We sell to theatre shops and want a dress model of opera glasses for regular opera-goers. It has a handle that stows against the body, so that users can rest an elbow on the seat arm instead of holding both hands up all evening.

1. Volume is 400 pairs a year, in lots of 100. Works cost is at most 300 euros a pair, with all tooling paid off in the first year.
2. Upright picture, magnified 2.5 to 3.5 times, with at least 20 mm of clear objective on each side.
3. Suits eyes 60 to 64 mm apart with pupils open to 5 mm.
4. One finger focuses both sides from 3 m to infinity, for eyes up to 4 dioptres short- or long-sighted without spectacles. The full range takes at most 2.5 turns and 3 N. The setting holds when the eyepieces are pressed to the face with 10 N. A 30 N push at either end of the range does no harm.
5. The two pictures merge within 15 minutes of arc at the eye.
6. In use, the handle ends at least 150 mm below the line of sight and has room for a hand 85 mm wide. Its reach can be set with 3 to 10 N and then holds against the weight of the glasses. It stays at whatever angle it is left.
7. The handle at full reach takes 10 N at its end in any direction, and a 50 N pull, without permanent bend.
8. Stowed, it fits a bag pocket of 150 x 60 x 60 mm.
9. Mass is at most 250 g.
10. Used indoors with bare hands. The look is traditional evening wear: bright, warm metal with pearly surfaces and some ornament.
11. We are a small instrument maker with machining, sheet forming, soldering, bonding, polishing and an optical bench. Outside firms supply lenses, castings, mouldings, plating, engraving, plastics, springs and standard hardware.

The designer's answer:

**Three times in a 60 mm pocket**

The pocket depth and the mass settle the optics first. A telescope with a convex eye lens, +75 and +25 mm, is 100 mm long and upside down. Folding it with prisms cures both, but four prisms with 16 mm faces weigh about 10 g each. That is 40 g out of 250, and four more pieces of glass to pay for. A concave eye lens gives an upright picture with none. With +75 and -25 mm I get 75/25 = 3 times, and the lenses stand 50 mm apart. The price is a field that fades softly at its edge, which I accept.

The eye spacing then decides the aperture. A 25 mm objective sends a beam 25/3 = 8.3 mm wide to the eye. At 60 or 64 mm, a user's pupils sit 1 mm off axes fixed at 62 mm, so a 5 mm pupil needs a beam radius of 3.5 mm, and it has 4.2. Hinged bridges would follow each face exactly, but they would complicate the common focus drive and gain little in this range. The bridges are therefore rigid.

The objectives are bought 26 mm cemented doublets and the eye lenses are 13 mm. The barrels are bells, 33.9 mm across at the mouth and 20.9 at the throat, because the light narrows. At infinity the cone is about 16 mm wide where it enters the draw tube's 16.6 mm bore.

**Making two pictures one**

Fifteen minutes of arc at a 25 mm eye lens is only 0.11 mm. I expect the threads and bores between the lenses to add up to about 0.4 mm, or 55 minutes. Holding every fit tighter would cost more than adjusting once. Each objective therefore sits 0.3 mm off centre in an aluminium ring that a pin spanner turns from the front. The pair can take out 0.6 mm in any direction, and threaded retainers then clamp them.

**One wheel, few turns**

Focusing on 3 m needs 75²/(3000 - 75) = 1.9 mm outward. Four dioptres of long sight adds 2.3 mm, and short sight takes 2.8 mm inward. I give 11 mm of travel, with infinity 6.3 mm from the inner stop.

A wheel between the barrels turns an internally threaded sleeve. A stem, kept from turning by a 4 mm square in the eye bridge, moves along it and carries both eyepieces. A single thread of 2 mm pitch would need 5.5 turns. Three starts give a 6 mm lead and 1.8 turns.

So steep a thread can be pushed back. Ten newtons on the eyepieces gives 10 x 6/2π = 9.5 N mm. A curved spring washer presses the sleeve on the front bridge with 19 N. At friction 0.11 and two faces of about 3.2 mm mean radius, it resists with 13 N mm, which is 1.3 N at the 21.4 mm wheel.

**A handle that disappears**

To end 150 mm below the line of sight, a one-piece handle pivoted 20 mm above it has to be about 175 mm long, and it won't go into a 150 mm pocket. A second hinge would shorten it but couldn't set intermediate reaches. A twist lock could, but it has to be loosened and tightened again for every change. So the grip slides 75 mm on a rod, held by friction. Closed, the handle reaches 127 mm from its pivot, and drawn it reaches 202.

The rod is drawn hexagon bar, 5 mm across flats, so the grip can't twist. On its end sits a slit phosphor-bronze slider. Four tongues press on the grip tube with an estimated 5.5 N each, so at friction 0.2 to 0.3 the grip slides at 4.4 to 6.6 N. The glasses and rod weigh about 2.1 N.

The handle pivots on an ear of the middle bridge. The front bridge's rings are 5.6 mm larger in radius and would push the ear that much further out. The handle swings 254 degrees, from lying along the top to a stop where it points down past the right barrel. Two opposed pairs of disc springs press the ear with about 345 N. Greased, at friction 0.11, the ear slips on the knuckle at 4 mm radius and the springs slip where the two pairs meet, at 2.1 mm. That gives 345 x 0.11 x 6.1 = 231 N mm, or 0.23 N m. The drawn handle's weight gives about 0.06, and the weight of the glasses about 0.1 when the handle is held.

The ear is the critical section. Its neck is 6.1 mm wide. With the handle straight out, 10 N x 210 mm over 6.1 x 2.5²/6 mm³ gives 330 MPa. With the handle square to the neck the load twists it, at an equivalent of about 360 MPa. Hard-rolled brass yields near 435. A 2 mm plate would see 515 MPa and bend, so this bridge is 2.5 mm thick and the other two are 2 mm. The knuckle's 5 mm neck sees 10 x 195/12.3 = 160 MPa, like the rod round its dowel; C360 bar yields near 310. Where knuckle and rod butt together, a 3 mm hardened dowel carries 10 x 183/2.65 = 690 MPa, which is why it is hardened, to yield above 1,500.

**What 400 a year allows**

If a set of drawing dies for the barrels cost 12,000 euros, it would add 30 euros to each pair in the first year. Spinning them from soft sheet would need no dies, but brass barrels would take the pair to 257 g, and soft aluminium would leave weak threads. I turn the barrels from 6061-T6 bar instead, bored and threaded first, then finished outside on a mandrel. Black anodising darkens their insides, and outside it shows only in the 0.1 mm seams between the pearl strips. The bridges are laser-cut from C260 and bored in one set-up so that their centres match. Laser-cutting isn't on the brief's lists, so a firm has to be found or the outlines milled. Cells, collars, bushes, screws, knuckle and band are turned from free-cutting C360.

The pearly surfaces could be real shell, but it is brittle and comes in small pieces that need sorting. The cost limit decides for pearl acetate: ten strips on each barrel, sixteen on the grip, and turned rings for the eyecups and wheel. Lenses, dowel, springs, washer and slider screw are bought.

**Order of assembly**

Acetate won't stand soldering heat, so each soldered joint comes before the acetate near it. The barrels are fixed to the front bridge by the empty objective cells and clad. The focus drive goes in, then the middle bridge with its soldered bush, then the guide collars. Draw tubes and eye bridge follow, and the eyepieces screw through the bridge into the tubes. A key through the empty objective cells holds each tube. The objectives follow and are set on the collimator. The grip slides on the rod before the slider and end cap close it, and the finished handle goes on the ear.

**Check against the brief**

- **Cost:** not costed. Bar turning, acetate and bought lenses are meant to serve it, but hours, prices and tooling over 400 pairs have to be added up against 300 euros.
- **Magnification and aperture:** met, 3 times (2.5 to 3.5 asked) and 25 mm (20 asked). At the inner focus stop the draw tube trims the aperture to about 23 mm.
- **Eye spacing:** met for normal sight. The 0.3 mm lens offset leaves 3.9 mm of beam radius against 3.5. Four dioptres of long sight at 3 m leave about 3.4, so the edge of a wide pupil dims slightly. The pupil loses less than 1 mm² of its 19.6, at most 5% of the light. That corner is missed, and stays open until the objectives grow or the buyer, not yet asked, allows it.
- **Focus range and turns:** turns met, 1.8 against 2.5; range not yet shown. Outward, 4.2 mm is needed and 4.7 available; inward, 2.8 and 6.3. Lens tolerance could use up the 0.5 mm spare outward, under 1% of 75, so the lens order has to limit it or the travel move outward.
- **Wheel force and holding:** about 2 N with the drag of thread and tubes, to be tested with the 10 N press.
- **30 N at the focus stops:** to be tested. Thrust is at most 2π x 30 x 10.7/6 = 336 N. That is only 4.3 MPa on the rear bush's solder, but at the outer stop it also bends the front and middle bridges apart between the barrels. That stress has to be worked out first, to set the front bridge's temper. The barrels' threads are part of the test.
- **Merging pictures:** to be tested. Running play of 0.05 mm leaves 7 minutes. At the outer stop only about 5 mm of each tube is still guided, so the tilt there must be calculated.
- **Handle reach and grip:** met, 176 mm below the line of sight, with a 96 mm grip.
- **Sliding force and hinge hold:** to be tested. Both depend on friction, and the slider runs dry.
- **10 N at the handle's end:** ear, neck, rod and dowel hold by calculation; the forked knuckle, the pivot screw's 2.3 mm relief and the barrels' threads are to be calculated and tested. The ear would yield at about 12 N, so there is little margin for abuse.
- **50 N pull:** met, about 15 MPa in the slider's M2.5 screw, where class 4.8 steel yields above 300.
- **Pocket:** met with the focus wound in, at 133 x 49 x 51 mm. Left at infinity the glasses are 57 mm deep; left fully out they are 62 mm, which is too deep, so they have to be wound in first.
- **Mass:** not yet shown. The estimate, about 243 g, is only 7 g under the limit, to be confirmed by weighing the first pair; any excess has to come off the cells and collars. The full doublets, eccentric rings and threaded sleeve are worth keeping, so the saving is made in the barrels, hidden under the pearl: in brass they would add 2 x 1.2 cm³ x 5.8 g/cm³ = 14 g and miss the limit by 7 g.
- **Look and indoor use:** met when new, with polished brass, pearl acetate and a leaf band. Bare hands dull brass, so a lacquer, not in the model yet, has to be chosen. Nothing is sealed; close fits and grease keep dust out.

design.py (build123d, millimetres) builds the pieces and their assembly, and ends with product, the parts list, where each made piece names the folder of its shop programs. Its other words: bodies: what moves as one, the first standing still; joins: how the copies of a body hold; joints: a tree, each at 0 in the pose drawn; after: joints that move first; holds_by: the pair that keeps a setting, or hand, or load; flexible: thin and springy; stops: copies that meet at the end of a range; couples: gears, screws, belts and cables; order: each copy with the way it comes from, and how far; show: about six seconds of the product at work; stands: false if it is held, hung or bolted down; yearly: how many are made in a year; spec: the ratings, loads, sizes and flows of such a product.

FILE: design.py
"""Opera glasses, 3 x 25, in brass and pearl, with a folding telescopic handle."""
from math import acos, atan2, copysign, cos, degrees, radians, sin, tan

from build123d import *


# Body frame: X to the right, Y up, Z toward the eyes, 0 at the wide end of the barrels.
SPAN = 62                # between the optical axes
RISE = 8.5               # focus axis above them
PLAY = 0.05              # on the diameter of a running or soldered fit
CEMENT = 0.05            # bond line
CHAMFER = 0.3
FINE = 0.5               # pitch of the cell threads
RUN_OUT, RELIEF = 1, 0.35          # length and depth beyond the end of a thread
FLUTE_D, FLUTE_DEPTH = 1, 0.15

# Bridges: ring radius, centre boss radius, radius of the valley between them, crown of the arch below
FRONT_BRIDGE = (18.6, 7, 10, 2.5)
MIDDLE_BRIDGE = (13, 6.7, 16, 2.1)
EYE_BRIDGE = (10.3, 5.6, 25, 3.3)
PLATE, MIDDLE_PLATE, EDGE = 2, 2.5, 0.9                       # the middle one carries the handle: hard-rolled brass (H04), faced to size
RING_PLAY, EYE_RING_PLAY = 0.1, 0.25                          # the eyepieces float until they are tightened, with the tubes in their collars

BARREL_L, PEARL_MOUTH_D, PEARL_THROAT_D, PEARL_BEND = 28, 36.4, 24, 25
BARREL_STAVES, SEAM = 10, 0.1
MOUTH_D, MOUTH_L, THROAT_D, THROAT_L = 33.9, 3.8, 20.9, 3     # aluminium shell under the pearl
BARREL_WALL, SHELL_BEND, ENGAGE = 0.7, 10, 2.5                # five turns of thread at each end
BELL_START, BELL_WALL = 4.1, 0.4                              # the wall thins toward the throat's thread

# Objectives: +75 mm, which with the -25 mm eye lenses give 3 x; infinity lies 0.6 further out than drawn, 1.3 m at the outer stop.
CELL_D, CELL_H, CELL_FLUTES, CELL_BAND = 35.6, 3.6, 140, (-1.7, -0.6)
CELL_THREAD, CELL_BORE, CELL_SEAT, CELL_APERTURE = 33, 31, 3.9, 24.6
OBJECTIVE_D, OBJECTIVE_T, OBJECTIVE_R, APERTURE = 26, 7, 37, 25        # equiconvex BaK4, 5.8 thick, on plano-concave SF2, 1.2 thick
OBJECTIVE_RING_THREAD, OBJECTIVE_RING_BORE, RING_H, KEY_SLOT, KEY_SLOT_DEPTH = 32, 29.4, 2, 1, 0.5   # retainer with spanner slots

# Each objective lies in an eccentric ring, which a pin spanner turns from the front until the two pictures merge; the retainer then clamps both.
ECCENTRIC, ECCENTRIC_H, ECCENTRIC_LIP = 0.3, 3.2, 0.6         # the pair takes out 0.6, or 80 minutes of arc; the fits add up to 0.4
SPANNER_SPAN, SPANNER_HOLE, SPANNER_DEPTH = 28.2, 1, 1.5

# Draw tubes and eyepieces
COLLAR_D, COLLAR_RIM, COLLAR_NOSE_D, COLLAR_H, COLLAR_FLUTES = 24, 1, 20, 4, 96
TUBE_D = 17.5
COLLAR_THREAD, TUBE_BORE, TUBE_L, TUBE_THREAD, TUBE_LAND = 20, 16.6, 17, 16, 3
TUBE_SLOT, TUBE_SLOT_DEPTH = 1.5, 1                           # for a key that holds the tube through the empty objective cell
EYEPIECE_D, EYEPIECE_RIM, EYEPIECE_FOOT_D, EYEPIECE_WAIST_D, EYEPIECE_H, EYEPIECE_FLUTES = 23.4, 0.9, 19.4, 17.8, 4, 90
EYEPIECE_BOSS_D, EYEPIECE_BOSS_H, EYE_SEAT, EYE_RING_THREAD = 15, 2.9, 5.2, 14
EYE_LENS_D, EYE_LENS_EDGE, EYE_LENS_SAG, EYE_APERTURE = 13, 2.4, 0.5, 11
CUP_D, CUP_H, CUP_ROUND = 26, 4.3, 2
FACE_D, FACE_H, FACE_HOLE, FACE_LINE_D = 21.6, 1.2, 11.5, 14.8

# Focus drive, greased like the draw tubes
DRAWN, STEM_D, SLEEVE_D = 6, 5.5, 8.5
WHEEL_Z, WHEEL_D, WHEEL_W, RIBS, RIB_DEPTH = 17.5, 21.4, 6, 60, 0.25
CHEEK_D, CHEEK_BEAD_D, CHEEK_H = 19.4, 11.6, 4.6
BUSH_D, BUSH_FLANGE, BUSH_BOSS_D, BUSH_H = 12.6, 1.3, 10.4, 3.4
SCREW_HEAD_D, SCREW_HEAD_H, SCREW_RIM, SLOT, SLOT_DEPTH = 9, 2.4, 0.6, 1, 1.2
RACK_IN, RACK_OUT = 5.7, 5.3                                  # the stem's head stops before the eye bridge meets the collars
LEAD, STARTS, THREAD_ANGLE, GROOVE_W = 6, 3, 30, 0.85         # the stem's head screws in the sleeve: Tr 7 x 6 (P2), stub form
HEAD_D, HEAD_ROOT, SLEEVE_BORE, SLEEVE_ROOT = 6.95, 5.6, 5.8, 7.1
HEAD_NOSE, CHAMBER_D, CHAMBER_L, CHAMBER_Z = 5, 7.2, 2, 6.5   # the sleeve's thread runs out in a chamber, which only the plain nose passes
HEAD_HOLLOW, SQUARE, SQUARE_L = 4, 4, 1.9                     # the stem's square keys it to the eye bridge
SLEEVE_FLOOR, SPIGOT_D, HUB_D, CHEEK_THREAD = 3, 4, 11, 10    # the hub is knurled, and the rim cemented and clamped on it
CHEEK_DISH_D, CHEEK_DISH = 18, 0.8                            # so that the cheek clamps the rim near its edge
BUSH_SEAT, BUSH_FLOOR, END_PLAY = 10, -0.5, 0.3               # its floor stops the stem's head
SCREW_THREAD, SCREW_PITCH, SCREW_L, TAPPED, DRILLED = 2.5, 0.45, 5, 6.2, 7.5   # M2.5
WASHER_D, WASHER_BORE, WASHER_T = 9, 4.3, 0.25
WASHER_GAP, WASHER_PRESS = 0.4, 0.22                          # it presses with 19 N, and lies flat before it takes a set

# Hinge: its place from the right optical axis, and the handle's angles from +X
EAR_REACH, EAR_ANGLE, EAR_D, EAR_BLENDS = 24.2, 56, 11.8, (5.5, 6)
BALL_D, PIVOT_HEAD_D, SWUNG = 12, 9.4, -38
PIVOT_D, PIVOT_THREAD, DISC_POCKET = 4, 3, 8.2                # the screw's shoulder seats on the far cheek as its head meets the near one
DISC_D, DISC_BORE, DISC_T, DISC_CONE = 8, 4.2, 0.4, 0.2       # DIN 2093 A 8
NESTED, DISC_PRESS = 2, 0.12                                  # two opposed nests press the greased ear itself on the far cheek: 345 N, 0.23 N m
STOP_ROUND = 5                                                # the slit's floor is rounded underneath, to bed in the ear's flank
OPEN, FOLDED = -75.7, 178.2                                   # folded, the closed grip lies on the middle bridge

# Handle: along its own Z from the hinge. Ear, neck and dowel bear 10 N in any direction at the end of the drawn grip.
NECK_COLLAR_D, NECK_COLLAR_END, NECK_FLANGE_D, NECK_END = 7, 6.6, 6.8, 19
NECK = [(2.5, 7.1), (3.2, 8, 0.4), (2.5, 8.7), -3.2, (3.5, 11), -14, (2.6, 15.9), (3.4, 16.9, 0.4), (2.7, 17.6)]
NECK_BEADS, KNURL_W, KNURL_DEPTH = 28, 1, 0.1
ROD_AF, PULL = 5, 75
NOSE_D, NOSE_COLLAR, NOSE_RING_D, NOSE_BEADS, NOSE_L = 9.4, 3.2, 13.2, 48, 5.7
GRIP_D, GRIP_STAVES, STAVE_L = 12.5, 8, 43
BAND_D, BAND_L, BEAD_LINES, BEADS, BEAD_H = 13.6, 10, (-4.65, -1.15, 1.15, 4.65), 48, 0.3
LEAVES, LEAF_ROW, LEAF_FLOOR, LEAF_CUT = 8, 2.9, 5.7, 1
SCROLLS = [[(-2.4, -0.8), (-1.5, -0.5), (-1, 0.1)], [(-1, 0.1), (-0.7, 0.15), (-0.4, 0.05)],
           [(2.4, 0.8), (1.5, 0.6), (1, -0.1)]]
CAP_RIM, CAP_H, BUTTON_D, BUTTON_NECK, BUTTON_H, BUTTON_FLUTES = 0.8, 3, 7.8, 0.6, 3.5, 32
DOWEL_D, DOWEL_L, SOCKET_L = 3, 16, 8.2                       # ISO 8734 3 x 16, hardened, soldered half in the knuckle and half in the rod
NOSE_SPIGOT, CORE_D, CORE_BORE = 4, 10, 8.5
CAP_THREAD, CAP_SPIGOT, CAP_HOLLOW, BUTTON_HOLLOW, BUTTON_CROWN = 9, 4, 7, 5, 1.2
SLIDER_L, SLIDER_INSIDE, SLIDER_FLOOR, SLIDER_HOLE = 12, 7.2, 0.8, 2.7
SLIT_W, SLIT_L, SLIDER_PRESS = 2.5, 10, 0.15

PITCH, ROLL, LIFT = 6.4, 21.57, 18.5

BRIDGE_BACK = BARREL_L + MIDDLE_PLATE
EYE_Z = BRIDGE_BACK + COLLAR_H + DRAWN
SPIGOT_L, COLLAR_SPIGOT = PLATE + ENGAGE, MIDDLE_PLATE + ENGAGE   # through a bridge and into the tube behind it
OBJECTIVE_SAG, APERTURE_SAG = (OBJECTIVE_R - (OBJECTIVE_R ** 2 - d ** 2 / 4) ** 0.5 for d in (OBJECTIVE_D, APERTURE))
ECCENTRIC_Z = CELL_SEAT - OBJECTIVE_T + APERTURE_SAG - ECCENTRIC_LIP
OBJECTIVE_RING_END = ECCENTRIC_Z + 0.2                        # the threads run a little past what the rings clamp
EYE_RING_END = EYE_SEAT - EYE_LENS_EDGE + 0.2
STEM_SHANK = COLLAR_H + DRAWN + RACK_OUT - BUSH_FLOOR
HEAD_L = EYE_Z - RACK_IN - STEM_SHANK - SLEEVE_FLOOR
SLEEVE_L = BRIDGE_BACK + BUSH_FLOOR - END_PLAY
HUB_FRONT = WHEEL_Z - WHEEL_W / 2 + 0.1                       # short of the rim, which the cheek clamps
GROOVE_START = CHAMBER_Z - EYE_Z - LEAD / STARTS / 2          # half a pitch from the sleeve's groove
PIVOT = Vector(SPAN / 2 + EAR_REACH * cos(radians(EAR_ANGLE)), EAR_REACH * sin(radians(EAR_ANGLE)))
PIVOT_SEAT = MIDDLE_PLATE / 2 + 2 * (NESTED * DISC_T + DISC_CONE - DISC_PRESS)
NOSE_Z = NECK_END + PULL
CORE_Z, CORE_L = NOSE_Z + NOSE_L, 2 * STAVE_L + BAND_L
ROD_L = PULL + NOSE_L + NOSE_SPIGOT


def section(*steps):
    """Half section of a round piece. (r, z) is a corner, (r, z, R) a rounded one, a lone number the radius of an arc."""
    with BuildSketch(Plane.XZ) as sketch:
        with BuildLine():
            here, bow = steps[0][:2], 0
            for step in (*steps[1:], steps[0]):
                if isinstance(step, tuple):
                    RadiusArc(here, step[:2], bow) if bow else Line(here, step[:2])
                    here, bow = step[:2], 0
                else:
                    bow = step
        make_face()
        for r, z, radius in (s for s in steps if isinstance(s, tuple) and len(s) == 3):
            fillet(sketch.vertices().sort_by_distance((r, z, 0))[0], radius)
    return sketch.sketch


def minor(thread):
    """Radius of the bore under a fine inside thread."""
    return (thread - FINE) / 2


def spigot(thread, end):
    """A threaded spigot from its shoulder at z = 0 to its chamfered end, as steps of a section."""
    r = thread / 2
    return [(r, 0), (r, end - copysign(CHAMFER, end)), (r - CHAMFER, end)]


def shank(thread, shoulder, tip):
    """A screw's thread from its chamfered tip to the relief under its shoulder, as steps of a section."""
    r, root = thread / 2, thread / 2 - RELIEF
    return [(0, tip), (root, tip), (r, tip + RELIEF), (r, shoulder - RUN_OUT), (root, shoulder - RUN_OUT), (root, shoulder)]


def flutes(d, count, low, high, depth=FLUTE_DEPTH):
    """What the cutter takes from a milled edge of diameter d."""
    with BuildPart() as cuts:
        with BuildSketch(Plane.XY.offset(low)):
            with PolarLocations((d + FLUTE_D) / 2 - depth, count, 180 / count):
                Circle(FLUTE_D / 2)
        extrude(amount=high - low)
    return cuts.part


def focus_grooves(root, side, start, turns):
    """What the chaser takes for the focus thread: from the diameter root outward (1) or inward (-1), from z = start on."""
    r, half, flank = root / 2, GROOVE_W / 2, tan(radians(THREAD_ANGLE / 2))
    with BuildPart() as turn:
        with BuildLine():
            Helix(LEAD, LEAD, r)
        with BuildSketch(Plane.XZ):
            Polygon((r, -half), (r + side, -half - flank), (r + side, half + flank), (r, half), align=None)
        sweep(is_frenet=True)
    return [at(start + k * LEAD, n * 360 / STARTS) * turn.part for n in range(STARTS) for k in range(turns)]


def bell(r0, z0, r1, z1, bend):
    """Two tangent arcs from a wide cylinder to a narrow one, as steps of a section."""
    both = ((z1 - z0) ** 2 + (r0 - r1) ** 2) / (2 * (r0 - r1))
    part = bend / both
    return [(r0, z0), -bend, (r0 + (r1 - r0) * part, z0 + (z1 - z0) * part), both - bend, (r1, z1)]


def backward(steps):
    return [s if isinstance(s, tuple) else -s for s in reversed(steps)]


def shell_line(off):
    """The barrel's outside, moved out by off."""
    mouth, throat = MOUTH_D / 2 + off, THROAT_D / 2 + off
    return bell(mouth, MOUTH_L, throat, BARREL_L - THROAT_L, SHELL_BEND + off)


def blend(a, b, radius):
    """The hollow arc that touches circles a and b, on the left of the way from a to b. A circle is (centre, radius)."""
    way, near, far = b[0] - a[0], a[1] + radius, b[1] + radius
    turn = acos((near ** 2 + way.length ** 2 - far ** 2) / (2 * near * way.length))
    return a[0] + way.normalized().rotate(Axis.Z, degrees(turn)) * near, -radius


def bridge_circles(ring, boss, valley, crown, ear=False):
    """The circles whose arcs make a bridge's outline, clockwise."""
    left, right, centre = (Vector(-SPAN / 2, 0), ring), (Vector(SPAN / 2, 0), ring), (Vector(0, RISE), boss)
    arch = ((SPAN / 2) ** 2 + crown ** 2 - ring ** 2) / (2 * (ring + crown))
    circles = [left, blend(left, centre, valley), centre, blend(centre, right, valley), right]
    if ear:
        disc = (PIVOT, EAR_D / 2)
        circles += [blend(right, disc, EAR_BLENDS[0]), disc, blend(disc, right, EAR_BLENDS[1]), right]
    return circles + [blend(right, left, arch)]


def outline(circles):
    """The face inside a closed chain of touching circles."""
    touch = [a[0] + (b[0] - a[0]).normalized() * abs(a[1]) for a, b in zip(circles, circles[1:] + circles[:1])]
    with BuildSketch() as sketch:
        with BuildLine():
            for k, (centre, radius) in enumerate(circles):
                start, end = (degrees(atan2(p.Y - centre.Y, p.X - centre.X)) for p in (touch[k - 1], touch[k]))
                CenterArc(centre, abs(radius), start, -((start - end) % 360) if radius > 0 else (end - start) % 360)
        make_face()
    return sketch.sketch


def bridge(sizes, ring_hole):
    with BuildPart() as plate:
        extrude(outline(bridge_circles(*sizes)), PLATE, dir=(0, 0, 1))
        fillet(plate.edges().filter_by(Plane.XY), EDGE)
        with GridLocations(SPAN, 0, 2, 1):
            Hole(ring_hole / 2)
    return plate.part


def make_front_bridge():
    with BuildPart() as piece:
        add(bridge(FRONT_BRIDGE, CELL_THREAD + RING_PLAY))
        with Locations((0, RISE)):
            Hole(SPIGOT_D / 2)
    return piece.part


def make_middle_bridge():
    """The ear and its flanks have square edges."""
    circles = bridge_circles(*MIDDLE_BRIDGE, ear=True)
    with BuildPart() as piece:
        extrude(outline(circles), MIDDLE_PLATE, dir=(0, 0, 1))
        fillet(piece.edges().filter_by(Plane.XY), EDGE)
        with BuildSketch():
            Polygon(*[centre for centre, _ in circles[7:3:-1]], align=None)
            add(outline(circles), mode=Mode.INTERSECT)
        extrude(amount=MIDDLE_PLATE, dir=(0, 0, 1))
        with Locations(PIVOT):
            Cylinder(EAR_D / 2, MIDDLE_PLATE, align=(Align.CENTER, Align.CENTER, Align.MIN))
            Hole(PIVOT_D / 2)
        with GridLocations(SPAN, 0, 2, 1):
            Hole((COLLAR_THREAD + RING_PLAY) / 2)
        with Locations((0, RISE)):
            Hole(BUSH_SEAT / 2)
    return piece.part


def make_eye_bridge():
    with BuildPart() as piece:
        add(bridge(EYE_BRIDGE, TUBE_THREAD + EYE_RING_PLAY))
        with Locations((0, RISE)):
            Box(SQUARE, SQUARE, 3 * PLATE, mode=Mode.SUBTRACT)
    return piece.part


def barrel_section():
    mouth, throat, wide, narrow, land = MOUTH_D / 2, THROAT_D / 2, CELL_THREAD / 2, COLLAR_THREAD / 2, BARREL_L - THROAT_L
    inside = bell(mouth - BARREL_WALL, BELL_START, throat - BELL_WALL, land, SHELL_BEND - BARREL_WALL)
    return section((mouth, 0), *shell_line(0), (throat, BARREL_L), (narrow, BARREL_L), (narrow, land), *backward(inside),
                   (mouth - BARREL_WALL, ENGAGE + 0.2), (wide, ENGAGE + 0.2), (wide, 0))


def make_barrel():
    with BuildPart() as piece:
        revolve(barrel_section(), Axis.Z)
    return piece.part


def stave(profile, count):
    """One of count strips round the Z axis, lying about +X, with half a seam off each side."""
    with BuildPart() as piece:
        revolve(profile, Axis.Z)
        for side in (1, -1):
            edge = Plane(origin=(0, 0, 0), z_dir=Vector(0, -side).rotate(Axis.Z, side * 180 / count))
            split(bisect_by=edge.offset(SEAM / 2))
    return piece.part


def barrel_stave_section():
    bed = shell_line(CEMENT)
    face = bell(PEARL_MOUTH_D / 2, CEMENT, PEARL_THROAT_D / 2, BARREL_L - CEMENT, PEARL_BEND)
    return section((bed[0][0], CEMENT), *face, (bed[-1][0], BARREL_L - CEMENT), *backward(bed))


def make_barrel_stave():
    return stave(barrel_stave_section(), BARREL_STAVES)


def make_objective_cell():
    """The lens goes in from the front, against a lip."""
    r, plain, (band_front, band_back) = CELL_D / 2, CELL_D / 2 - 0.2, CELL_BAND
    inner, seat, clear = minor(OBJECTIVE_RING_THREAD), CELL_BORE / 2, CELL_APERTURE / 2
    with BuildPart() as piece:
        revolve(section((inner, -CELL_H), (plain, -CELL_H, 0.8), (plain, band_front - 0.2), (r, band_front), (r, band_back),
                        (plain, band_back + 0.2), (plain, 0), *spigot(CELL_THREAD, SPIGOT_L), (clear, SPIGOT_L), (clear, CELL_SEAT), (seat, CELL_SEAT),
                        (seat, OBJECTIVE_RING_END + RUN_OUT), (inner, OBJECTIVE_RING_END + RUN_OUT)), Axis.Z)
        with Locations((0, 0, -CELL_H)):
            Hole(OBJECTIVE_RING_THREAD / 2, CELL_H + OBJECTIVE_RING_END)
        add(flutes(CELL_D, CELL_FLUTES, -CELL_H, 0), mode=Mode.SUBTRACT)
    return piece.part


def make_eccentric_ring():
    """Its origin is the middle of its front face; its lip bears on the objective."""
    with BuildPart() as piece:
        Cylinder((CELL_BORE - PLAY) / 2, ECCENTRIC_H, align=(Align.CENTER, Align.CENTER, Align.MIN))
        with Locations((ECCENTRIC, 0, ECCENTRIC_H)):
            CounterBoreHole(APERTURE / 2, (OBJECTIVE_D + PLAY) / 2, ECCENTRIC_H - ECCENTRIC_LIP)
        with GridLocations(0, SPANNER_SPAN, 1, 2):
            Hole(SPANNER_HOLE / 2, SPANNER_DEPTH)
    return piece.part


def lens_ring(thread, bore):
    r = thread / 2
    with BuildPart() as piece:
        revolve(section((bore / 2, 0), (r - CHAMFER, 0), (r, CHAMFER), (r, RING_H), (bore / 2, RING_H)), Axis.Z)
        with Locations((0, 0, RING_H)):
            Box(KEY_SLOT, 2 * thread, 2 * KEY_SLOT_DEPTH, mode=Mode.SUBTRACT)
    return piece.part


def make_objective_ring():
    return lens_ring(OBJECTIVE_RING_THREAD, OBJECTIVE_RING_BORE)


def make_eye_lens_ring():
    return lens_ring(EYE_RING_THREAD, EYE_APERTURE)


def make_objective():
    """Its origin is the middle of its flat back."""
    r = OBJECTIVE_D / 2
    with BuildPart() as piece:
        revolve(section((0, -OBJECTIVE_T), -OBJECTIVE_R, (r, OBJECTIVE_SAG - OBJECTIVE_T), (r, 0), (0, 0)), Axis.Z)
    return piece.part


def make_eye_lens():
    r, clear = EYE_LENS_D / 2, EYE_APERTURE / 2
    curve = (clear ** 2 + EYE_LENS_SAG ** 2) / (2 * EYE_LENS_SAG)
    with BuildPart() as piece:
        revolve(section((0, EYE_LENS_SAG), curve, (clear, 0), (r, 0), (r, EYE_LENS_EDGE), (clear, EYE_LENS_EDGE),
                        curve, (0, EYE_LENS_EDGE - EYE_LENS_SAG)), Axis.Z)
    return piece.part


def make_guide_collar():
    r, bore = COLLAR_D / 2, TUBE_D / 2
    with BuildPart() as piece:
        revolve(section((bore, -COLLAR_SPIGOT), *backward(spigot(COLLAR_THREAD, -COLLAR_SPIGOT)), (r, 0), (r, COLLAR_RIM), (r - 0.4, COLLAR_RIM + 0.2),
                        (COLLAR_NOSE_D / 2, COLLAR_H, 0.5), (bore + CHAMFER, COLLAR_H), (bore, COLLAR_H - CHAMFER)), Axis.Z)
        add(flutes(COLLAR_D, COLLAR_FLUTES, 0, COLLAR_H), mode=Mode.SUBTRACT)
    return piece.part


def make_draw_tube():
    r = (TUBE_D - PLAY) / 2
    with BuildPart() as piece:
        revolve(section((TUBE_THREAD / 2, 0), (TUBE_THREAD / 2, -TUBE_LAND), (TUBE_BORE / 2, -TUBE_LAND), (TUBE_BORE / 2, -TUBE_L),
                        (r - 0.2, -TUBE_L), (r, 0.4 - TUBE_L), (r, 0)), Axis.Z)
        with Locations((0, 0, -TUBE_L)):
            Box(TUBE_SLOT, 2 * TUBE_D, 2 * TUBE_SLOT_DEPTH, mode=Mode.SUBTRACT)
    return piece.part

def make_eyepiece_cell():
    r, foot, rim = EYEPIECE_D / 2, EYEPIECE_FOOT_D / 2, EYEPIECE_H - EYEPIECE_RIM
    boss, top = EYEPIECE_BOSS_D / 2 - CEMENT, EYEPIECE_H + EYEPIECE_BOSS_H
    inner, seat, clear = minor(EYE_RING_THREAD), (EYE_LENS_D + PLAY) / 2, EYE_APERTURE / 2
    with BuildPart() as piece:
        revolve(section((inner, -SPIGOT_L), *backward(spigot(TUBE_THREAD, -SPIGOT_L)), (foot, 0), (foot, 0.8, 0.4), (EYEPIECE_WAIST_D / 2, 1.7, 0.6),
                        (r - CHAMFER, rim - 0.2), (r, rim), (r, EYEPIECE_H), (boss, EYEPIECE_H), (boss, top), (FACE_HOLE / 2, top),
                        (clear, EYE_SEAT + 0.4), (clear, EYE_SEAT), (seat, EYE_SEAT),
                        (seat, EYE_RING_END + RUN_OUT), (inner, EYE_RING_END + RUN_OUT)), Axis.Z)
        with Locations((0, 0, -SPIGOT_L)):
            Hole(EYE_RING_THREAD / 2, EYE_RING_END + SPIGOT_L)
        add(flutes(EYEPIECE_D, EYEPIECE_FLUTES, 0, EYEPIECE_H), mode=Mode.SUBTRACT)
    return piece.part


def make_eyecup():
    r, bore, recess = CUP_D / 2, EYEPIECE_BOSS_D / 2, FACE_D / 2 + CEMENT
    with BuildPart() as piece:
        revolve(section((bore, 0), (r, 0, CUP_ROUND), (r, CUP_H, CUP_ROUND), (recess, CUP_H), (recess, EYEPIECE_BOSS_H), (bore, EYEPIECE_BOSS_H)), Axis.Z)
    return piece.part


def make_eyecup_face():
    r, hole, line = FACE_D / 2, FACE_HOLE / 2, FACE_LINE_D / 2
    with BuildPart() as piece:
        revolve(section((hole, 0), (r, 0), (r, FACE_H), (line, FACE_H), (line, FACE_H - 0.2), (hole, FACE_H - 0.4)), Axis.Z)
    return piece.part


def cheek_line(face):
    """A wheel cheek from its rim at z = face out to the sleeve: disc, cone and bead."""
    r, bead, end = CHEEK_D / 2, CHEEK_BEAD_D / 2, face + CHEEK_H
    return [(r, face), (r, face + 0.9, 0.5), (bead, face + 1.8, 0.6), (bead, end - 0.6, 1), (CHEEK_THREAD / 2, end)]


def sleeve_section():
    r, hub, thread, journal = (SLEEVE_D - PLAY) / 2, HUB_D / 2 - CEMENT, CHEEK_THREAD / 2, (SPIGOT_D - PLAY) / 2
    tip, relief, back = -PLATE - WASHER_GAP, HUB_FRONT - RUN_OUT, WHEEL_Z + WHEEL_W / 2
    return section((SCREW_THREAD / 2, tip), (journal, tip), (journal, 0), (r, 0), (r, HUB_FRONT - CHEEK_H), (thread, HUB_FRONT - CHEEK_H + 0.7),
                   (thread, relief), (thread - RELIEF, relief), (thread - RELIEF, HUB_FRONT), (hub, HUB_FRONT), (hub, back),
                   *cheek_line(back), (r, back + CHEEK_H), (r, SLEEVE_L), (SLEEVE_BORE / 2, SLEEVE_L),
                   (SLEEVE_BORE / 2, SLEEVE_FLOOR), (SCREW_THREAD / 2, SLEEVE_FLOOR))


def make_focus_sleeve():
    grooves = focus_grooves(SLEEVE_ROOT, -1, CHAMBER_Z, 4)
    with BuildPart() as piece:
        revolve(sleeve_section(), Axis.Z)
        with Locations((0, 0, CHAMBER_Z)):
            Cylinder(CHAMBER_D / 2, CHAMBER_L, mode=Mode.SUBTRACT)
        for groove in grooves:
            add(groove, mode=Mode.SUBTRACT)
    return piece.part


def make_wheel_cheek():
    with BuildPart() as piece:
        revolve(section((CHEEK_THREAD / 2, CHEEK_DISH), (CHEEK_DISH_D / 2, 0), *cheek_line(0)), Axis.Z)
    return piece.part


def make_wheel_rim():
    half, side = WHEEL_W / 2, CHEEK_D / 2 + 0.2
    with BuildPart() as piece:
        revolve(section((HUB_D / 2, -half), (side, -half), -WHEEL_W, (side, half), (HUB_D / 2, half)), Axis.Z)
        add(flutes(WHEEL_D, RIBS, -half, half, RIB_DEPTH), mode=Mode.SUBTRACT)
    return piece.part


def stem_section():
    """Its origin is the shoulder under the eye bridge; the threaded head lies inside the sleeve."""
    r, head, back, end = (STEM_D - PLAY) / 2, HEAD_D / 2, -STEM_SHANK, -STEM_SHANK - HEAD_L
    return section((0, end), (r, end), (r, end + HEAD_NOSE), (head, end + HEAD_NOSE + head - r), (head, back), (r, back), (r, SQUARE_L), (0, SQUARE_L))


def make_stem():
    grooves = focus_grooves(HEAD_ROOT, 1, GROOVE_START, 4)
    with BuildPart() as piece:
        revolve(stem_section(), Axis.Z)
        for groove in grooves:
            add(groove, mode=Mode.SUBTRACT)
        with BuildSketch():
            Circle(STEM_D)
            Rectangle(SQUARE - PLAY, SQUARE - PLAY, mode=Mode.SUBTRACT)
        extrude(amount=PLATE, mode=Mode.SUBTRACT)
        with Locations((0, 0, -STEM_SHANK - HEAD_L)):
            Hole(HEAD_HOLLOW / 2, HEAD_L - 1)
        with Locations((0, 0, SQUARE_L)):
            Hole(SCREW_THREAD / 2, TAPPED)
            Hole((SCREW_THREAD - SCREW_PITCH) / 2, DRILLED)
    return piece.part


def make_rear_bush():
    r, boss, seat = BUSH_D / 2, BUSH_BOSS_D / 2, (BUSH_SEAT - PLAY) / 2
    with BuildPart() as piece:
        revolve(section((SLEEVE_D / 2, -MIDDLE_PLATE), (seat, -MIDDLE_PLATE), (seat, 0), (r, 0), (r, BUSH_FLANGE, 0.7), (boss, BUSH_FLANGE), (boss, BUSH_H, 1.6),
                        (STEM_D / 2, BUSH_H), (STEM_D / 2, BUSH_FLOOR), (SLEEVE_D / 2, BUSH_FLOOR)), Axis.Z)
    return piece.part


def dome_screw_section():
    r = SCREW_HEAD_D / 2
    return section(*shank(SCREW_THREAD, 0, -SCREW_L), (r, 0), (r, SCREW_RIM), (r - 0.7, SCREW_RIM + 0.1), -5.2, (0, SCREW_HEAD_H))


def make_dome_screw():
    with BuildPart() as piece:
        revolve(dome_screw_section(), Axis.Z)
        with Locations((0, 0, SCREW_HEAD_H)):
            Box(2 * SCREW_HEAD_D, SLOT, 2 * SLOT_DEPTH, mode=Mode.SUBTRACT)
    return piece.part


def knuckle_section():
    """Ball, collar, and the neck's bead, baluster, bead and flange."""
    r, collar, flange = BALL_D / 2, NECK_COLLAR_D / 2, NECK_FLANGE_D / 2
    return section((0, -r), -r, (collar, (r ** 2 - collar ** 2) ** 0.5), (collar, NECK_COLLAR_END, 0.3), *NECK,
                   (flange, NECK_END - 0.6, 0.3), (flange, NECK_END), (0, NECK_END))


def make_knuckle():
    """The pivot lies along Y, its screw's head toward +Y. The ear lies on the far cheek."""
    r = BALL_D / 2
    slit = section((BALL_D, -BALL_D), (BALL_D, r), (0, r), STOP_ROUND, (-STOP_ROUND, r + STOP_ROUND), (-BALL_D, r), (-BALL_D, -BALL_D))
    with BuildPart() as piece:
        revolve(knuckle_section(), Axis.Z)
        for d, end in ((NECK_COLLAR_D, NECK_COLLAR_END), (NECK_FLANGE_D, NECK_END)):
            add(flutes(d, NECK_BEADS, end - KNURL_W, end, KNURL_DEPTH), mode=Mode.SUBTRACT)
        with Locations((0, 0, NECK_END)):
            Hole((DOWEL_D + PLAY) / 2, SOCKET_L)
        extrude(Pos(0, -MIDDLE_PLATE / 2) * slit, MIDDLE_PLATE + PLAY, dir=(0, 1, 0), mode=Mode.SUBTRACT)
        with Locations(Plane.ZX.offset(r)):
            CounterBoreHole(DISC_POCKET / 2, PIVOT_HEAD_D / 2, r - PIVOT_SEAT, r)
            Hole(PIVOT_THREAD / 2)
    return piece.part


def pivot_screw_section():
    """Its origin is the ball's centre, and its head is part of the ball."""
    r, head, journal, shoulder = BALL_D / 2, (PIVOT_HEAD_D - PLAY) / 2, (PIVOT_D - PLAY) / 2, -MIDDLE_PLATE / 2
    return section(*shank(PIVOT_THREAD, shoulder, 0.2 - r), (journal, shoulder), (journal, PIVOT_SEAT), (head, PIVOT_SEAT),
                   (head, (r ** 2 - head ** 2) ** 0.5), -r, (0, r))


def make_pivot_screw():
    with BuildPart() as piece:
        revolve(pivot_screw_section(), Axis.Z)
        with Locations((0, 0, BALL_D / 2)):
            Box(BALL_D, SLOT, 2 * SLOT_DEPTH, mode=Mode.SUBTRACT)
    return piece.part


def make_rod():
    with BuildPart() as piece:
        with BuildSketch():
            RegularPolygon(ROD_AF / 2, 6, major_radius=False)
        extrude(amount=ROD_L)
        Hole((DOWEL_D + PLAY) / 2, SOCKET_L)
        with Locations((0, 0, ROD_L)):
            Hole(SCREW_THREAD / 2, TAPPED)
            Hole((SCREW_THREAD - SCREW_PITCH) / 2, DRILLED)
    return piece.part


def make_slider():
    """Its closed end guides the rod; the tongues only give the friction."""
    r, bead = CORE_BORE / 2 - PLAY, CORE_BORE / 2 + SLIDER_PRESS
    with BuildPart() as piece:
        revolve(section((SLIDER_HOLE / 2, 0), (r, 0), (r, SLIDER_L - 1.8), (bead, SLIDER_L - 1.1), (bead, SLIDER_L - 0.6), (r, SLIDER_L),
                        (SLIDER_INSIDE / 2, SLIDER_L), (SLIDER_INSIDE / 2, SLIDER_FLOOR), (SLIDER_HOLE / 2, SLIDER_FLOOR)), Axis.Z)
        with Locations((0, 0, SLIDER_L)), PolarLocations(0, 2, 45, 180):
            Box(2 * CORE_D, SLIT_W, 2 * SLIT_L, mode=Mode.SUBTRACT)
    return piece.part


def make_nose_bush():
    r, ring, grip, seat, end = NOSE_D / 2, NOSE_RING_D / 2, GRIP_D / 2, (CORE_BORE - PLAY) / 2, NOSE_L + NOSE_SPIGOT
    with BuildPart() as piece:
        revolve(section((0, 0), (r, 0, 0.3), (r, NOSE_COLLAR, 1.2), (grip, NOSE_COLLAR + 0.7, 0.4), (grip, NOSE_L - 1.3), (ring, NOSE_L - 1),
                        (ring, NOSE_L - 0.2), (ring - 0.2, NOSE_L), (seat, NOSE_L), (seat, end - CHAMFER), (seat - CHAMFER, end), (0, end)), Axis.Z)
        add(flutes(NOSE_RING_D, NOSE_BEADS, 0, NOSE_L), mode=Mode.SUBTRACT)
        with BuildSketch():
            RegularPolygon((ROD_AF + PLAY) / 2, 6, major_radius=False)
        extrude(amount=end, mode=Mode.SUBTRACT)
    return piece.part


def make_grip_tube():
    with BuildPart() as piece:
        Cylinder(CORE_D / 2, CORE_L, align=(Align.CENTER, Align.CENTER, Align.MIN))
        with Locations((0, 0, CORE_L)):
            CounterBoreHole(CORE_BORE / 2, CAP_THREAD / 2, CAP_SPIGOT + 1)
    return piece.part


def grip_stave_section():
    bed, r = CORE_D / 2 + CEMENT, GRIP_D / 2
    return section((bed, CEMENT), (r, CEMENT), (r, STAVE_L - CEMENT), (bed, STAVE_L - CEMENT))


def make_grip_stave():
    return stave(grip_stave_section(), GRIP_STAVES)


def band_section():
    """From the middle outward: a plain fillet, a beaded line, a row of leaves, a beaded line."""
    r, ground, bead, bore, inner, outer = BAND_D / 2, GRIP_D / 2, GRIP_D / 2 + BEAD_H, CORE_D / 2 + CEMENT, *BEAD_LINES[2:]
    half = [(bead - 0.1, inner - 0.65), (ground, inner - 0.45), (bead, inner - 0.15), (bead, inner + 0.15), (ground, inner + 0.45),
            (r, LEAF_ROW - 0.7, 0.8), (r, LEAF_ROW + 0.7, 0.8),
            (ground, outer - 0.45), (bead, outer - 0.15), (bead, outer + 0.15), (bead - 0.2, BAND_L / 2), (bore, BAND_L / 2)]
    return section(*half, *[(p[0], -p[1], *p[2:]) for p in reversed(half)])


def bead_notches():
    """Roots of the notches that part the beads beside one leaf."""
    count = BEADS // LEAVES
    return [Vector(GRIP_D / 2 + 0.05, 0).rotate(Axis.Z, (k - (count - 1) / 2) * 360 / BEADS) for k in range(count)]


def make_band():
    scrolls = [SlotArc(Edge.make_three_point_arc(*scroll), LEAF_CUT) for scroll in SCROLLS]
    with BuildPart() as ground:
        with BuildSketch(Plane.YZ.offset(LEAF_FLOOR)):
            with GridLocations(0, 2 * LEAF_ROW, 1, 2):
                add(scrolls)
        extrude(amount=2)
        with BuildSketch(*[Plane.XY.offset(z) for z in BEAD_LINES]):
            with Locations(bead_notches()):
                Polygon((0, 0), (0.4, -0.4), (0.4, 0.4), align=None)
        extrude(amount=0.44, both=True)
    with BuildPart() as piece:
        revolve(band_section(), Axis.Z)
        with PolarLocations(0, LEAVES):
            add(ground.part, mode=Mode.SUBTRACT)
    return piece.part


def make_end_cap():
    r, button, neck, top = GRIP_D / 2, BUTTON_D / 2, CAP_H + BUTTON_NECK, CAP_H + BUTTON_H
    with BuildPart() as piece:
        revolve(section(*shank(CAP_THREAD, 0, -CAP_SPIGOT), (r, 0), (r, CAP_RIM), -5, (button - 0.4, CAP_H), (button - 0.4, neck),
                        (button, neck + 0.4), (button, top - 0.6), -13, (0, top)), Axis.Z)
        with Locations((0, 0, -CAP_SPIGOT)):
            Hole(CAP_HOLLOW / 2, CAP_SPIGOT + CAP_RIM)
            Hole(BUTTON_HOLLOW / 2, CAP_SPIGOT + top - BUTTON_CROWN)
        add(flutes(BUTTON_D, BUTTON_FLUTES, neck, top), mode=Mode.SUBTRACT)
    return piece.part


def make_disc_spring():
    """Drawn at its free height: the ear and the screw's head flatten each nest by DISC_PRESS."""
    r, bore = DISC_D / 2, DISC_BORE / 2
    with BuildPart() as piece:
        revolve(section((r, 0), (r, DISC_T), (bore, DISC_CONE + DISC_T), (bore, DISC_CONE)), Axis.Z)
    return piece.part


def make_drag_washer():
    """Drawn at its free height, which is WASHER_PRESS more than its gap."""
    r, bow = WASHER_D / 2 + 0.1, WASHER_GAP + WASHER_PRESS - WASHER_T
    curve = (r ** 2 + bow ** 2) / (2 * bow)
    with BuildPart() as piece:
        extrude(section((-r, 0), curve, (r, 0), (r, WASHER_T), -curve, (-r, WASHER_T)), WASHER_D, both=True)
        Cylinder(WASHER_D / 2, WASHER_D, mode=Mode.INTERSECT)
        Hole(WASHER_BORE / 2)
    return piece.part


def make_dowel():
    with BuildPart() as piece:
        Cylinder(DOWEL_D / 2, DOWEL_L)
        chamfer(piece.edges().filter_by(GeomType.CIRCLE), CHAMFER)
    return piece.part


def make_slider_screw():
    """ISO 7045 M2.5 x 6"""
    with BuildPart() as piece:
        revolve(section((0, -6), (0.95, -6), (1.25, -5.7), (1.25, 0), (2.5, 0), (2.5, 0.9), (1.45, 2.1), (0, 2.1)), Axis.Z)
    return piece.part


BODY = Pos(0, 0, LIFT) * Rot(90 + PITCH, 0, 0) * Rot(0, 0, ROLL) * Pos(SPAN / 2, 0, PLATE / 2)
SIDES = [BODY * Pos(x, 0, 0) for x in (-SPAN / 2, SPAN / 2)]
COLUMN = BODY * Pos(0, RISE, 0)
HINGE = BODY * Pos(PIVOT.X, PIVOT.Y, BARREL_L + MIDDLE_PLATE / 2)
HANDLE = HINGE * Rot(0, 0, SWUNG + 90) * Rot(90, 0, 0)


def at(z, turn=0):
    return Pos(0, 0, z) * Rot(0, 0, turn)


def flipped(z):
    return Pos(0, 0, z) * Rot(180, 0, 0)


if __name__ == "__main__":
    barrel, barrel_stave, grip_stave = make_barrel(), make_barrel_stave(), make_grip_stave()
    objective_cell, objective, objective_ring = make_objective_cell(), make_objective(), make_objective_ring()
    collar, draw_tube, eyepiece_cell = make_guide_collar(), make_draw_tube(), make_eyepiece_cell()
    eye_lens, eye_lens_ring, eyecup, eyecup_face = make_eye_lens(), make_eye_lens_ring(), make_eyecup(), make_eyecup_face()
    eccentric_ring, dome_screw, disc_spring = make_eccentric_ring(), make_dome_screw(), make_disc_spring()
    eye = EYE_Z + PLATE

    assembly = Compound(children=[
        BODY * at(-PLATE) * make_front_bridge(),  # Front bridge-1
        BODY * at(BARREL_L) * make_middle_bridge(),  # Middle bridge-1
        *[side * barrel for side in SIDES],  # Barrel
        *[side * at(0, (k + 0.5) * 360 / BARREL_STAVES) * barrel_stave for side in SIDES for k in range(BARREL_STAVES)],  # Barrel stave
        *[side * at(-PLATE) * objective_cell for side in SIDES],  # Objective cell
        *[side * Pos(ECCENTRIC, 0, CELL_SEAT - PLATE) * objective for side in SIDES],  # Objective
        *[side * at(ECCENTRIC_Z - PLATE) * eccentric_ring for side in SIDES],  # Eccentric ring
        *[side * flipped(ECCENTRIC_Z - PLATE) * objective_ring for side in SIDES],  # Objective ring
        *[side * at(BRIDGE_BACK) * collar for side in SIDES],  # Guide collar
        COLUMN * at(BRIDGE_BACK) * make_rear_bush(),  # Rear bush-1
        COLUMN * make_focus_sleeve(),  # Focus sleeve-1
        COLUMN * at(WHEEL_Z) * make_wheel_rim(),  # Wheel rim-1
        COLUMN * flipped(WHEEL_Z - WHEEL_W / 2) * make_wheel_cheek(),  # Wheel cheek-1
        COLUMN * flipped(WASHER_PRESS / 2 - PLATE) * make_drag_washer(),  # Drag washer-1
        COLUMN * flipped(-PLATE - WASHER_GAP) * dome_screw,  # Dome screw-1
        COLUMN * at(EYE_Z) * make_stem(),  # Stem-1
        COLUMN * at(eye, 110) * dome_screw,  # Dome screw-2
        BODY * at(EYE_Z) * make_eye_bridge(),  # Eye bridge-1
        *[side * at(EYE_Z) * draw_tube for side in SIDES],  # Draw tube
        *[side * at(eye) * eyepiece_cell for side in SIDES],  # Eyepiece cell
        *[side * at(eye + EYE_SEAT - EYE_LENS_EDGE) * eye_lens for side in SIDES],  # Eye lens
        *[side * flipped(eye + EYE_SEAT - EYE_LENS_EDGE) * eye_lens_ring for side in SIDES],  # Eye lens ring
        *[side * at(eye + EYEPIECE_H) * eyecup for side in SIDES],  # Eyecup
        *[side * at(eye + EYEPIECE_H + EYEPIECE_BOSS_H) * eyecup_face for side in SIDES],  # Eyecup face
        *[HINGE * at(MIDDLE_PLATE / 2 - DISC_PRESS + k * DISC_T) * disc_spring for k in range(NESTED)],  # Disc spring
        *[HINGE * flipped(PIVOT_SEAT + DISC_PRESS - k * DISC_T) * disc_spring for k in range(NESTED)],  # Disc spring
        HINGE * at(0, 10) * make_pivot_screw(),  # Pivot screw-1
        HANDLE * make_knuckle(),  # Knuckle-1
        HANDLE * at(NECK_END) * make_dowel(),  # Dowel-1
        HANDLE * at(NECK_END) * make_rod(),  # Rod-1
        HANDLE * at(NECK_END + ROD_L) * make_slider(),  # Slider-1
        HANDLE * at(NECK_END + ROD_L + SLIDER_FLOOR) * make_slider_screw(),  # Slider screw-1
        HANDLE * at(NOSE_Z) * make_nose_bush(),  # Nose bush-1
        HANDLE * at(CORE_Z) * make_grip_tube(),  # Grip tube-1
        *[HANDLE * at(CORE_Z + row * (STAVE_L + BAND_L), (k + row / 2) * 360 / GRIP_STAVES) * grip_stave for row in (0, 1) for k in range(GRIP_STAVES)],  # Grip stave
        HANDLE * at(CORE_Z + CORE_L / 2) * make_band(),  # Band-1
        HANDLE * at(CORE_Z + CORE_L) * make_end_cap(),  # End cap-1
    ])


def point(place):
    return list(place.position)


def way(place, *direction):
    return list((place * Pos(*direction)).position - place.position)


def copies(name, first=1, last=2):
    return [f"{name}-{k}" for k in range(first, last + 1)]


def thread(male, d, start, end, pitch=FINE):
    return {"male": male, "d": d, "pitch": pitch, "from": [0, 0, start], "to": [0, 0, end]}


def made(name, *threads, material="brass C360", finish="brass", **more):
    return {name: {"folder": name.lower().replace(" ", "_"), "material": material, "finish": finish, **({"threads": list(threads)} if threads else {}), **more}}


def put(names, direction, travel=30, **more):
    return {"put": [names] if isinstance(names, str) else names, "from": direction, "travel": travel, **more}


PEARL = {"material": "acetate", "finish": "#b3a591 plastic"}
BACK, FORE, OUT, IN = way(BODY, 0, 0, 1), way(BODY, 0, 0, -1), way(HANDLE, 0, 0, 1), way(HANDLE, 0, 0, -1)
EYEPIECES = ["Eye bridge-1", *(c for n in ("Draw tube", "Eyepiece cell", "Eye lens", "Eye lens ring", "Eyecup", "Eyecup face") for c in copies(n))]
ALL_GRIP_STAVES, DISCS = copies("Grip stave", 1, 2 * GRIP_STAVES), copies("Disc spring", 1, 2 * NESTED)
LOCKED = [("Dome screw-1", "Focus sleeve-1"), ("Wheel cheek-1", "Focus sleeve-1"), ("Dome screw-2", "Stem-1"),
          ("Pivot screw-1", "Knuckle-1"), ("Slider screw-1", "Rod-1"), *zip(copies("Objective ring"), copies("Objective cell"))]

product = {
    "name": "Opera glasses with a folding telescopic handle",
    "yearly": 400,
    "pieces": {
        **made("Front bridge", material="brass C260"),
        **made("Middle bridge", material="brass C260"),
        **made("Eye bridge", material="brass C260"),
        **made("Barrel", thread(False, CELL_THREAD, 0, ENGAGE + 0.2), thread(False, COLLAR_THREAD, BARREL_L, BARREL_L - THROAT_L),
               material="aluminium 6061-T6", finish="black anodised aluminium"),
        **made("Barrel stave", **PEARL),
        **made("Objective cell", thread(True, CELL_THREAD, SPIGOT_L, RUN_OUT), thread(False, OBJECTIVE_RING_THREAD, -CELL_H, OBJECTIVE_RING_END)),
        **made("Eccentric ring", material="aluminium 6061-T6", finish="black anodised aluminium"),
        **made("Objective ring", thread(True, OBJECTIVE_RING_THREAD, 0, RING_H)),
        **made("Guide collar", thread(True, COLLAR_THREAD, -COLLAR_SPIGOT, -RUN_OUT)),
        **made("Draw tube", thread(False, TUBE_THREAD, 0, -TUBE_LAND), inside="black paint"),
        **made("Eyepiece cell", thread(True, TUBE_THREAD, -SPIGOT_L, -RUN_OUT), thread(False, EYE_RING_THREAD, -SPIGOT_L, EYE_RING_END)),
        **made("Eye lens ring", thread(True, EYE_RING_THREAD, 0, RING_H)),
        **made("Eyecup", **PEARL),
        **made("Eyecup face", **PEARL),
        **made("Focus sleeve", thread(False, SCREW_THREAD, -PLATE - WASHER_GAP, SLEEVE_FLOOR, SCREW_PITCH),
               thread(True, CHEEK_THREAD, HUB_FRONT - CHEEK_H + 0.7, HUB_FRONT - RUN_OUT)),
        **made("Wheel rim", **PEARL),
        **made("Wheel cheek", thread(False, CHEEK_THREAD, CHEEK_DISH, CHEEK_H)),
        **made("Stem", thread(False, SCREW_THREAD, SQUARE_L, SQUARE_L - TAPPED, SCREW_PITCH)),
        **made("Rear bush"),
        **made("Dome screw", thread(True, SCREW_THREAD, -SCREW_L, -RUN_OUT, SCREW_PITCH)),
        **made("Knuckle", {"male": False, "d": PIVOT_THREAD, "pitch": 0.5, "from": [0, -MIDDLE_PLATE / 2, 0], "to": [0, -BALL_D / 2, 0]}),
        **made("Pivot screw", thread(True, PIVOT_THREAD, 0.2 - BALL_D / 2, -MIDDLE_PLATE / 2 - RUN_OUT)),
        **made("Rod", thread(False, SCREW_THREAD, ROD_L, ROD_L - TAPPED, SCREW_PITCH)),
        **made("Slider", material="phosphor bronze", finish="bronze", flexible=True),
        **made("Nose bush"),
        **made("Grip tube", thread(False, CAP_THREAD, CORE_L, CORE_L - CAP_SPIGOT - 1), material="brass C260"),
        **made("Grip stave", **PEARL),
        **made("Band"),
        **made("End cap", thread(True, CAP_THREAD, -CAP_SPIGOT, -RUN_OUT)),
        "Objective": {"bought": "cemented doublet 26 x 7 mm, f +75 mm, ground to order", "material": "glass", "finish": "clear", "grams": 10.6},
        "Eye lens": {"bought": "biconcave flint lens 13 mm, f -25 mm, ground to order", "material": "glass", "finish": "clear", "grams": 1},
        "Dowel": {"bought": "hardened dowel pin ISO 8734 3 x 16, 60 HRC", "material": "bearing steel 100Cr6", "finish": "steel"},
        "Disc spring": {"bought": "disc spring DIN 2093 A 8, 8 x 4.2 x 0.4, 210 N", "material": "spring steel", "finish": "blackened steel", "flexible": True},
        "Drag washer": {"bought": "curved spring washer 4.3 x 9 x 0.25, 19 N", "material": "spring steel", "finish": "blackened steel", "flexible": True},
        "Slider screw": {"bought": "ISO7045 M2.5x6"},
    },
    "bodies": {
        "frame": ["Front bridge-1", "Middle bridge-1"],
        "wheel": ["Focus sleeve-1", "Wheel rim-1", "Wheel cheek-1", "Dome screw-1"],
        "eyepieces": [*EYEPIECES, "Stem-1", "Dome screw-2"],
        "rod": ["Knuckle-1", "Pivot screw-1", *DISCS, "Dowel-1", "Rod-1", "Slider-1", "Slider screw-1"],
        "grip": ["Nose bush-1", "Grip tube-1", "Band-1", "End cap-1", *ALL_GRIP_STAVES],
    },
    "joins": [
        *[[f"Barrel stave-{k + 1}", f"Barrel-{k // BARREL_STAVES + 1}", "glue"] for k in range(2 * BARREL_STAVES)],
        *[[f"{name}-{k}", f"Eyepiece cell-{k}", "glue"] for name in ("Eyecup", "Eyecup face") for k in (1, 2)],
        *[[name, "Grip tube-1", "glue"] for name in (*ALL_GRIP_STAVES, "Band-1")],
        ["Wheel rim-1", "Focus sleeve-1", "glue"],
        *[[screw, nut, "glue"] for screw, nut in LOCKED],          # screwed, and locked with a drop of shellac
        ["Rear bush-1", "Middle bridge-1", "solder"],
        ["Rod-1", "Knuckle-1", "solder"],
        ["Dowel-1", "Knuckle-1", "solder"],
        ["Dowel-1", "Rod-1", "solder"],
        ["Nose bush-1", "Grip tube-1", "solder"],
    ],
    "joints": [
        {"name": "wheel", "type": "hinge", "on": "frame", "moves": "wheel", "at": point(COLUMN), "axis": FORE,
         "range": [-360 * RACK_IN / LEAD, 360 * RACK_OUT / LEAD], "holds_by": ["Drag washer-1", "Dome screw-1"]},
        {"name": "focus", "type": "slide", "on": "frame", "moves": "eyepieces", "at": point(COLUMN), "axis": BACK, "range": [-RACK_IN, RACK_OUT]},
        {"name": "swing", "type": "hinge", "on": "frame", "moves": "rod", "at": point(HINGE), "axis": BACK,
         "range": [OPEN - SWUNG, FOLDED - SWUNG], "after": {"pull": -PULL}, "holds_by": ["Knuckle-1", "Middle bridge-1"]},
        {"name": "pull", "type": "slide", "on": "rod", "moves": "grip", "at": point(HANDLE * at(NOSE_Z)), "axis": OUT,
         "range": [-PULL, 0], "holds_by": ["Slider-1", "Grip tube-1"]},
    ],
    "couples": [{"follows": "focus", "drive": "wheel", "ratio": LEAD / 360, "starts": STARTS, "between": ["Stem-1", "Focus sleeve-1"]}],
    "stops": [
        {"joint": "focus", "at": -RACK_IN, "between": ["Stem-1", "Focus sleeve-1"]},
        {"joint": "focus", "at": RACK_OUT, "between": ["Stem-1", "Rear bush-1"]},
        {"joint": "swing", "at": OPEN - SWUNG, "between": ["Knuckle-1", "Middle bridge-1"]},
        {"joint": "swing", "at": FOLDED - SWUNG, "between": ["Grip stave-1", "Middle bridge-1"]},
        {"joint": "pull", "at": 0, "between": ["Slider-1", "Nose bush-1"]},
        {"joint": "pull", "at": -PULL, "between": ["Nose bush-1", "Knuckle-1"]},
    ],
    "order": [
        {"put": ["Front bridge-1"]},
        put(copies("Barrel"), BACK),
        put(copies("Objective cell"), FORE),
        *[put(f"Barrel stave-{k + 1}", way(BODY * at(0, (k + 0.5) * 360 / BARREL_STAVES), 1, 0, 0), 10) for k in range(2 * BARREL_STAVES)],
        {"group": "focus drive", "steps": [
            {"put": ["Focus sleeve-1"]}, put("Wheel rim-1", FORE), put("Wheel cheek-1", FORE), put("Stem-1", BACK, lead=LEAD, at=point(COLUMN))]},
        put("@focus drive", BACK, 40),
        put("Drag washer-1", FORE), put("Dome screw-1", FORE),
        {"group": "middle bridge", "steps": [{"put": ["Middle bridge-1"]}, put("Rear bush-1", BACK)]},
        put("@middle bridge", BACK), put(copies("Guide collar"), BACK),
        put(copies("Draw tube"), BACK), put("Eye bridge-1", BACK), put("Dome screw-2", BACK),
        {"group": "eyepieces", "steps": [
            {"put": copies("Eyepiece cell")}, put(copies("Eye lens"), FORE), put(copies("Eye lens ring"), FORE),
            put(copies("Eyecup"), BACK), put(copies("Eyecup face"), BACK)]},
        put("@eyepieces", BACK),
        put(copies("Objective"), FORE), put(copies("Eccentric ring"), FORE), put(copies("Objective ring"), FORE),   # set on the collimator
        {"group": "grip", "steps": [
            {"put": ["Grip tube-1"]}, put("Nose bush-1", IN), put("Band-1", OUT, 60),
            *[put(name, way(HANDLE * at(0, (k + k // GRIP_STAVES / 2) * 360 / GRIP_STAVES), 1, 0, 0), 10) for k, name in enumerate(ALL_GRIP_STAVES)]]},
        {"group": "handle", "steps": [
            {"put": ["Knuckle-1"]}, put("Dowel-1", OUT), put("Rod-1", OUT), put("@grip", OUT),
            put("Slider-1", OUT, CORE_L), put("Slider screw-1", OUT, CORE_L), put("End cap-1", OUT)]},
        put("@handle", OUT), *[put(name, BACK) for name in DISCS], put("Pivot screw-1", BACK),
    ],
    "show": [
        {"move": {"wheel": 360 * RACK_OUT / LEAD}, "seconds": 0.8},
        {"move": {"wheel": -360 * RACK_IN / LEAD}, "seconds": 1.2},
        {"move": {"pull": -PULL}, "seconds": 0.8},
        {"move": {"swing": FOLDED - SWUNG}, "seconds": 1.2},
        {"move": {"swing": 0}, "seconds": 1.2},
        {"move": {"pull": 0, "wheel": 0}, "seconds": 1},
    ],
    "stands": False,
    "spec": {"work": [{"drive": "wheel", "by": "finger", "out": "focus", "travel": RACK_IN + RACK_OUT, "newtons": 2}], "grams": 250,
             "loads": [{"joint": "swing", "newtons": 10}, {"on": "End cap-1", "newtons": 10, "way": BACK},
                       {"joint": "pull", "newtons": 50}, {"joint": "wheel", "newtons": 30}]},
}
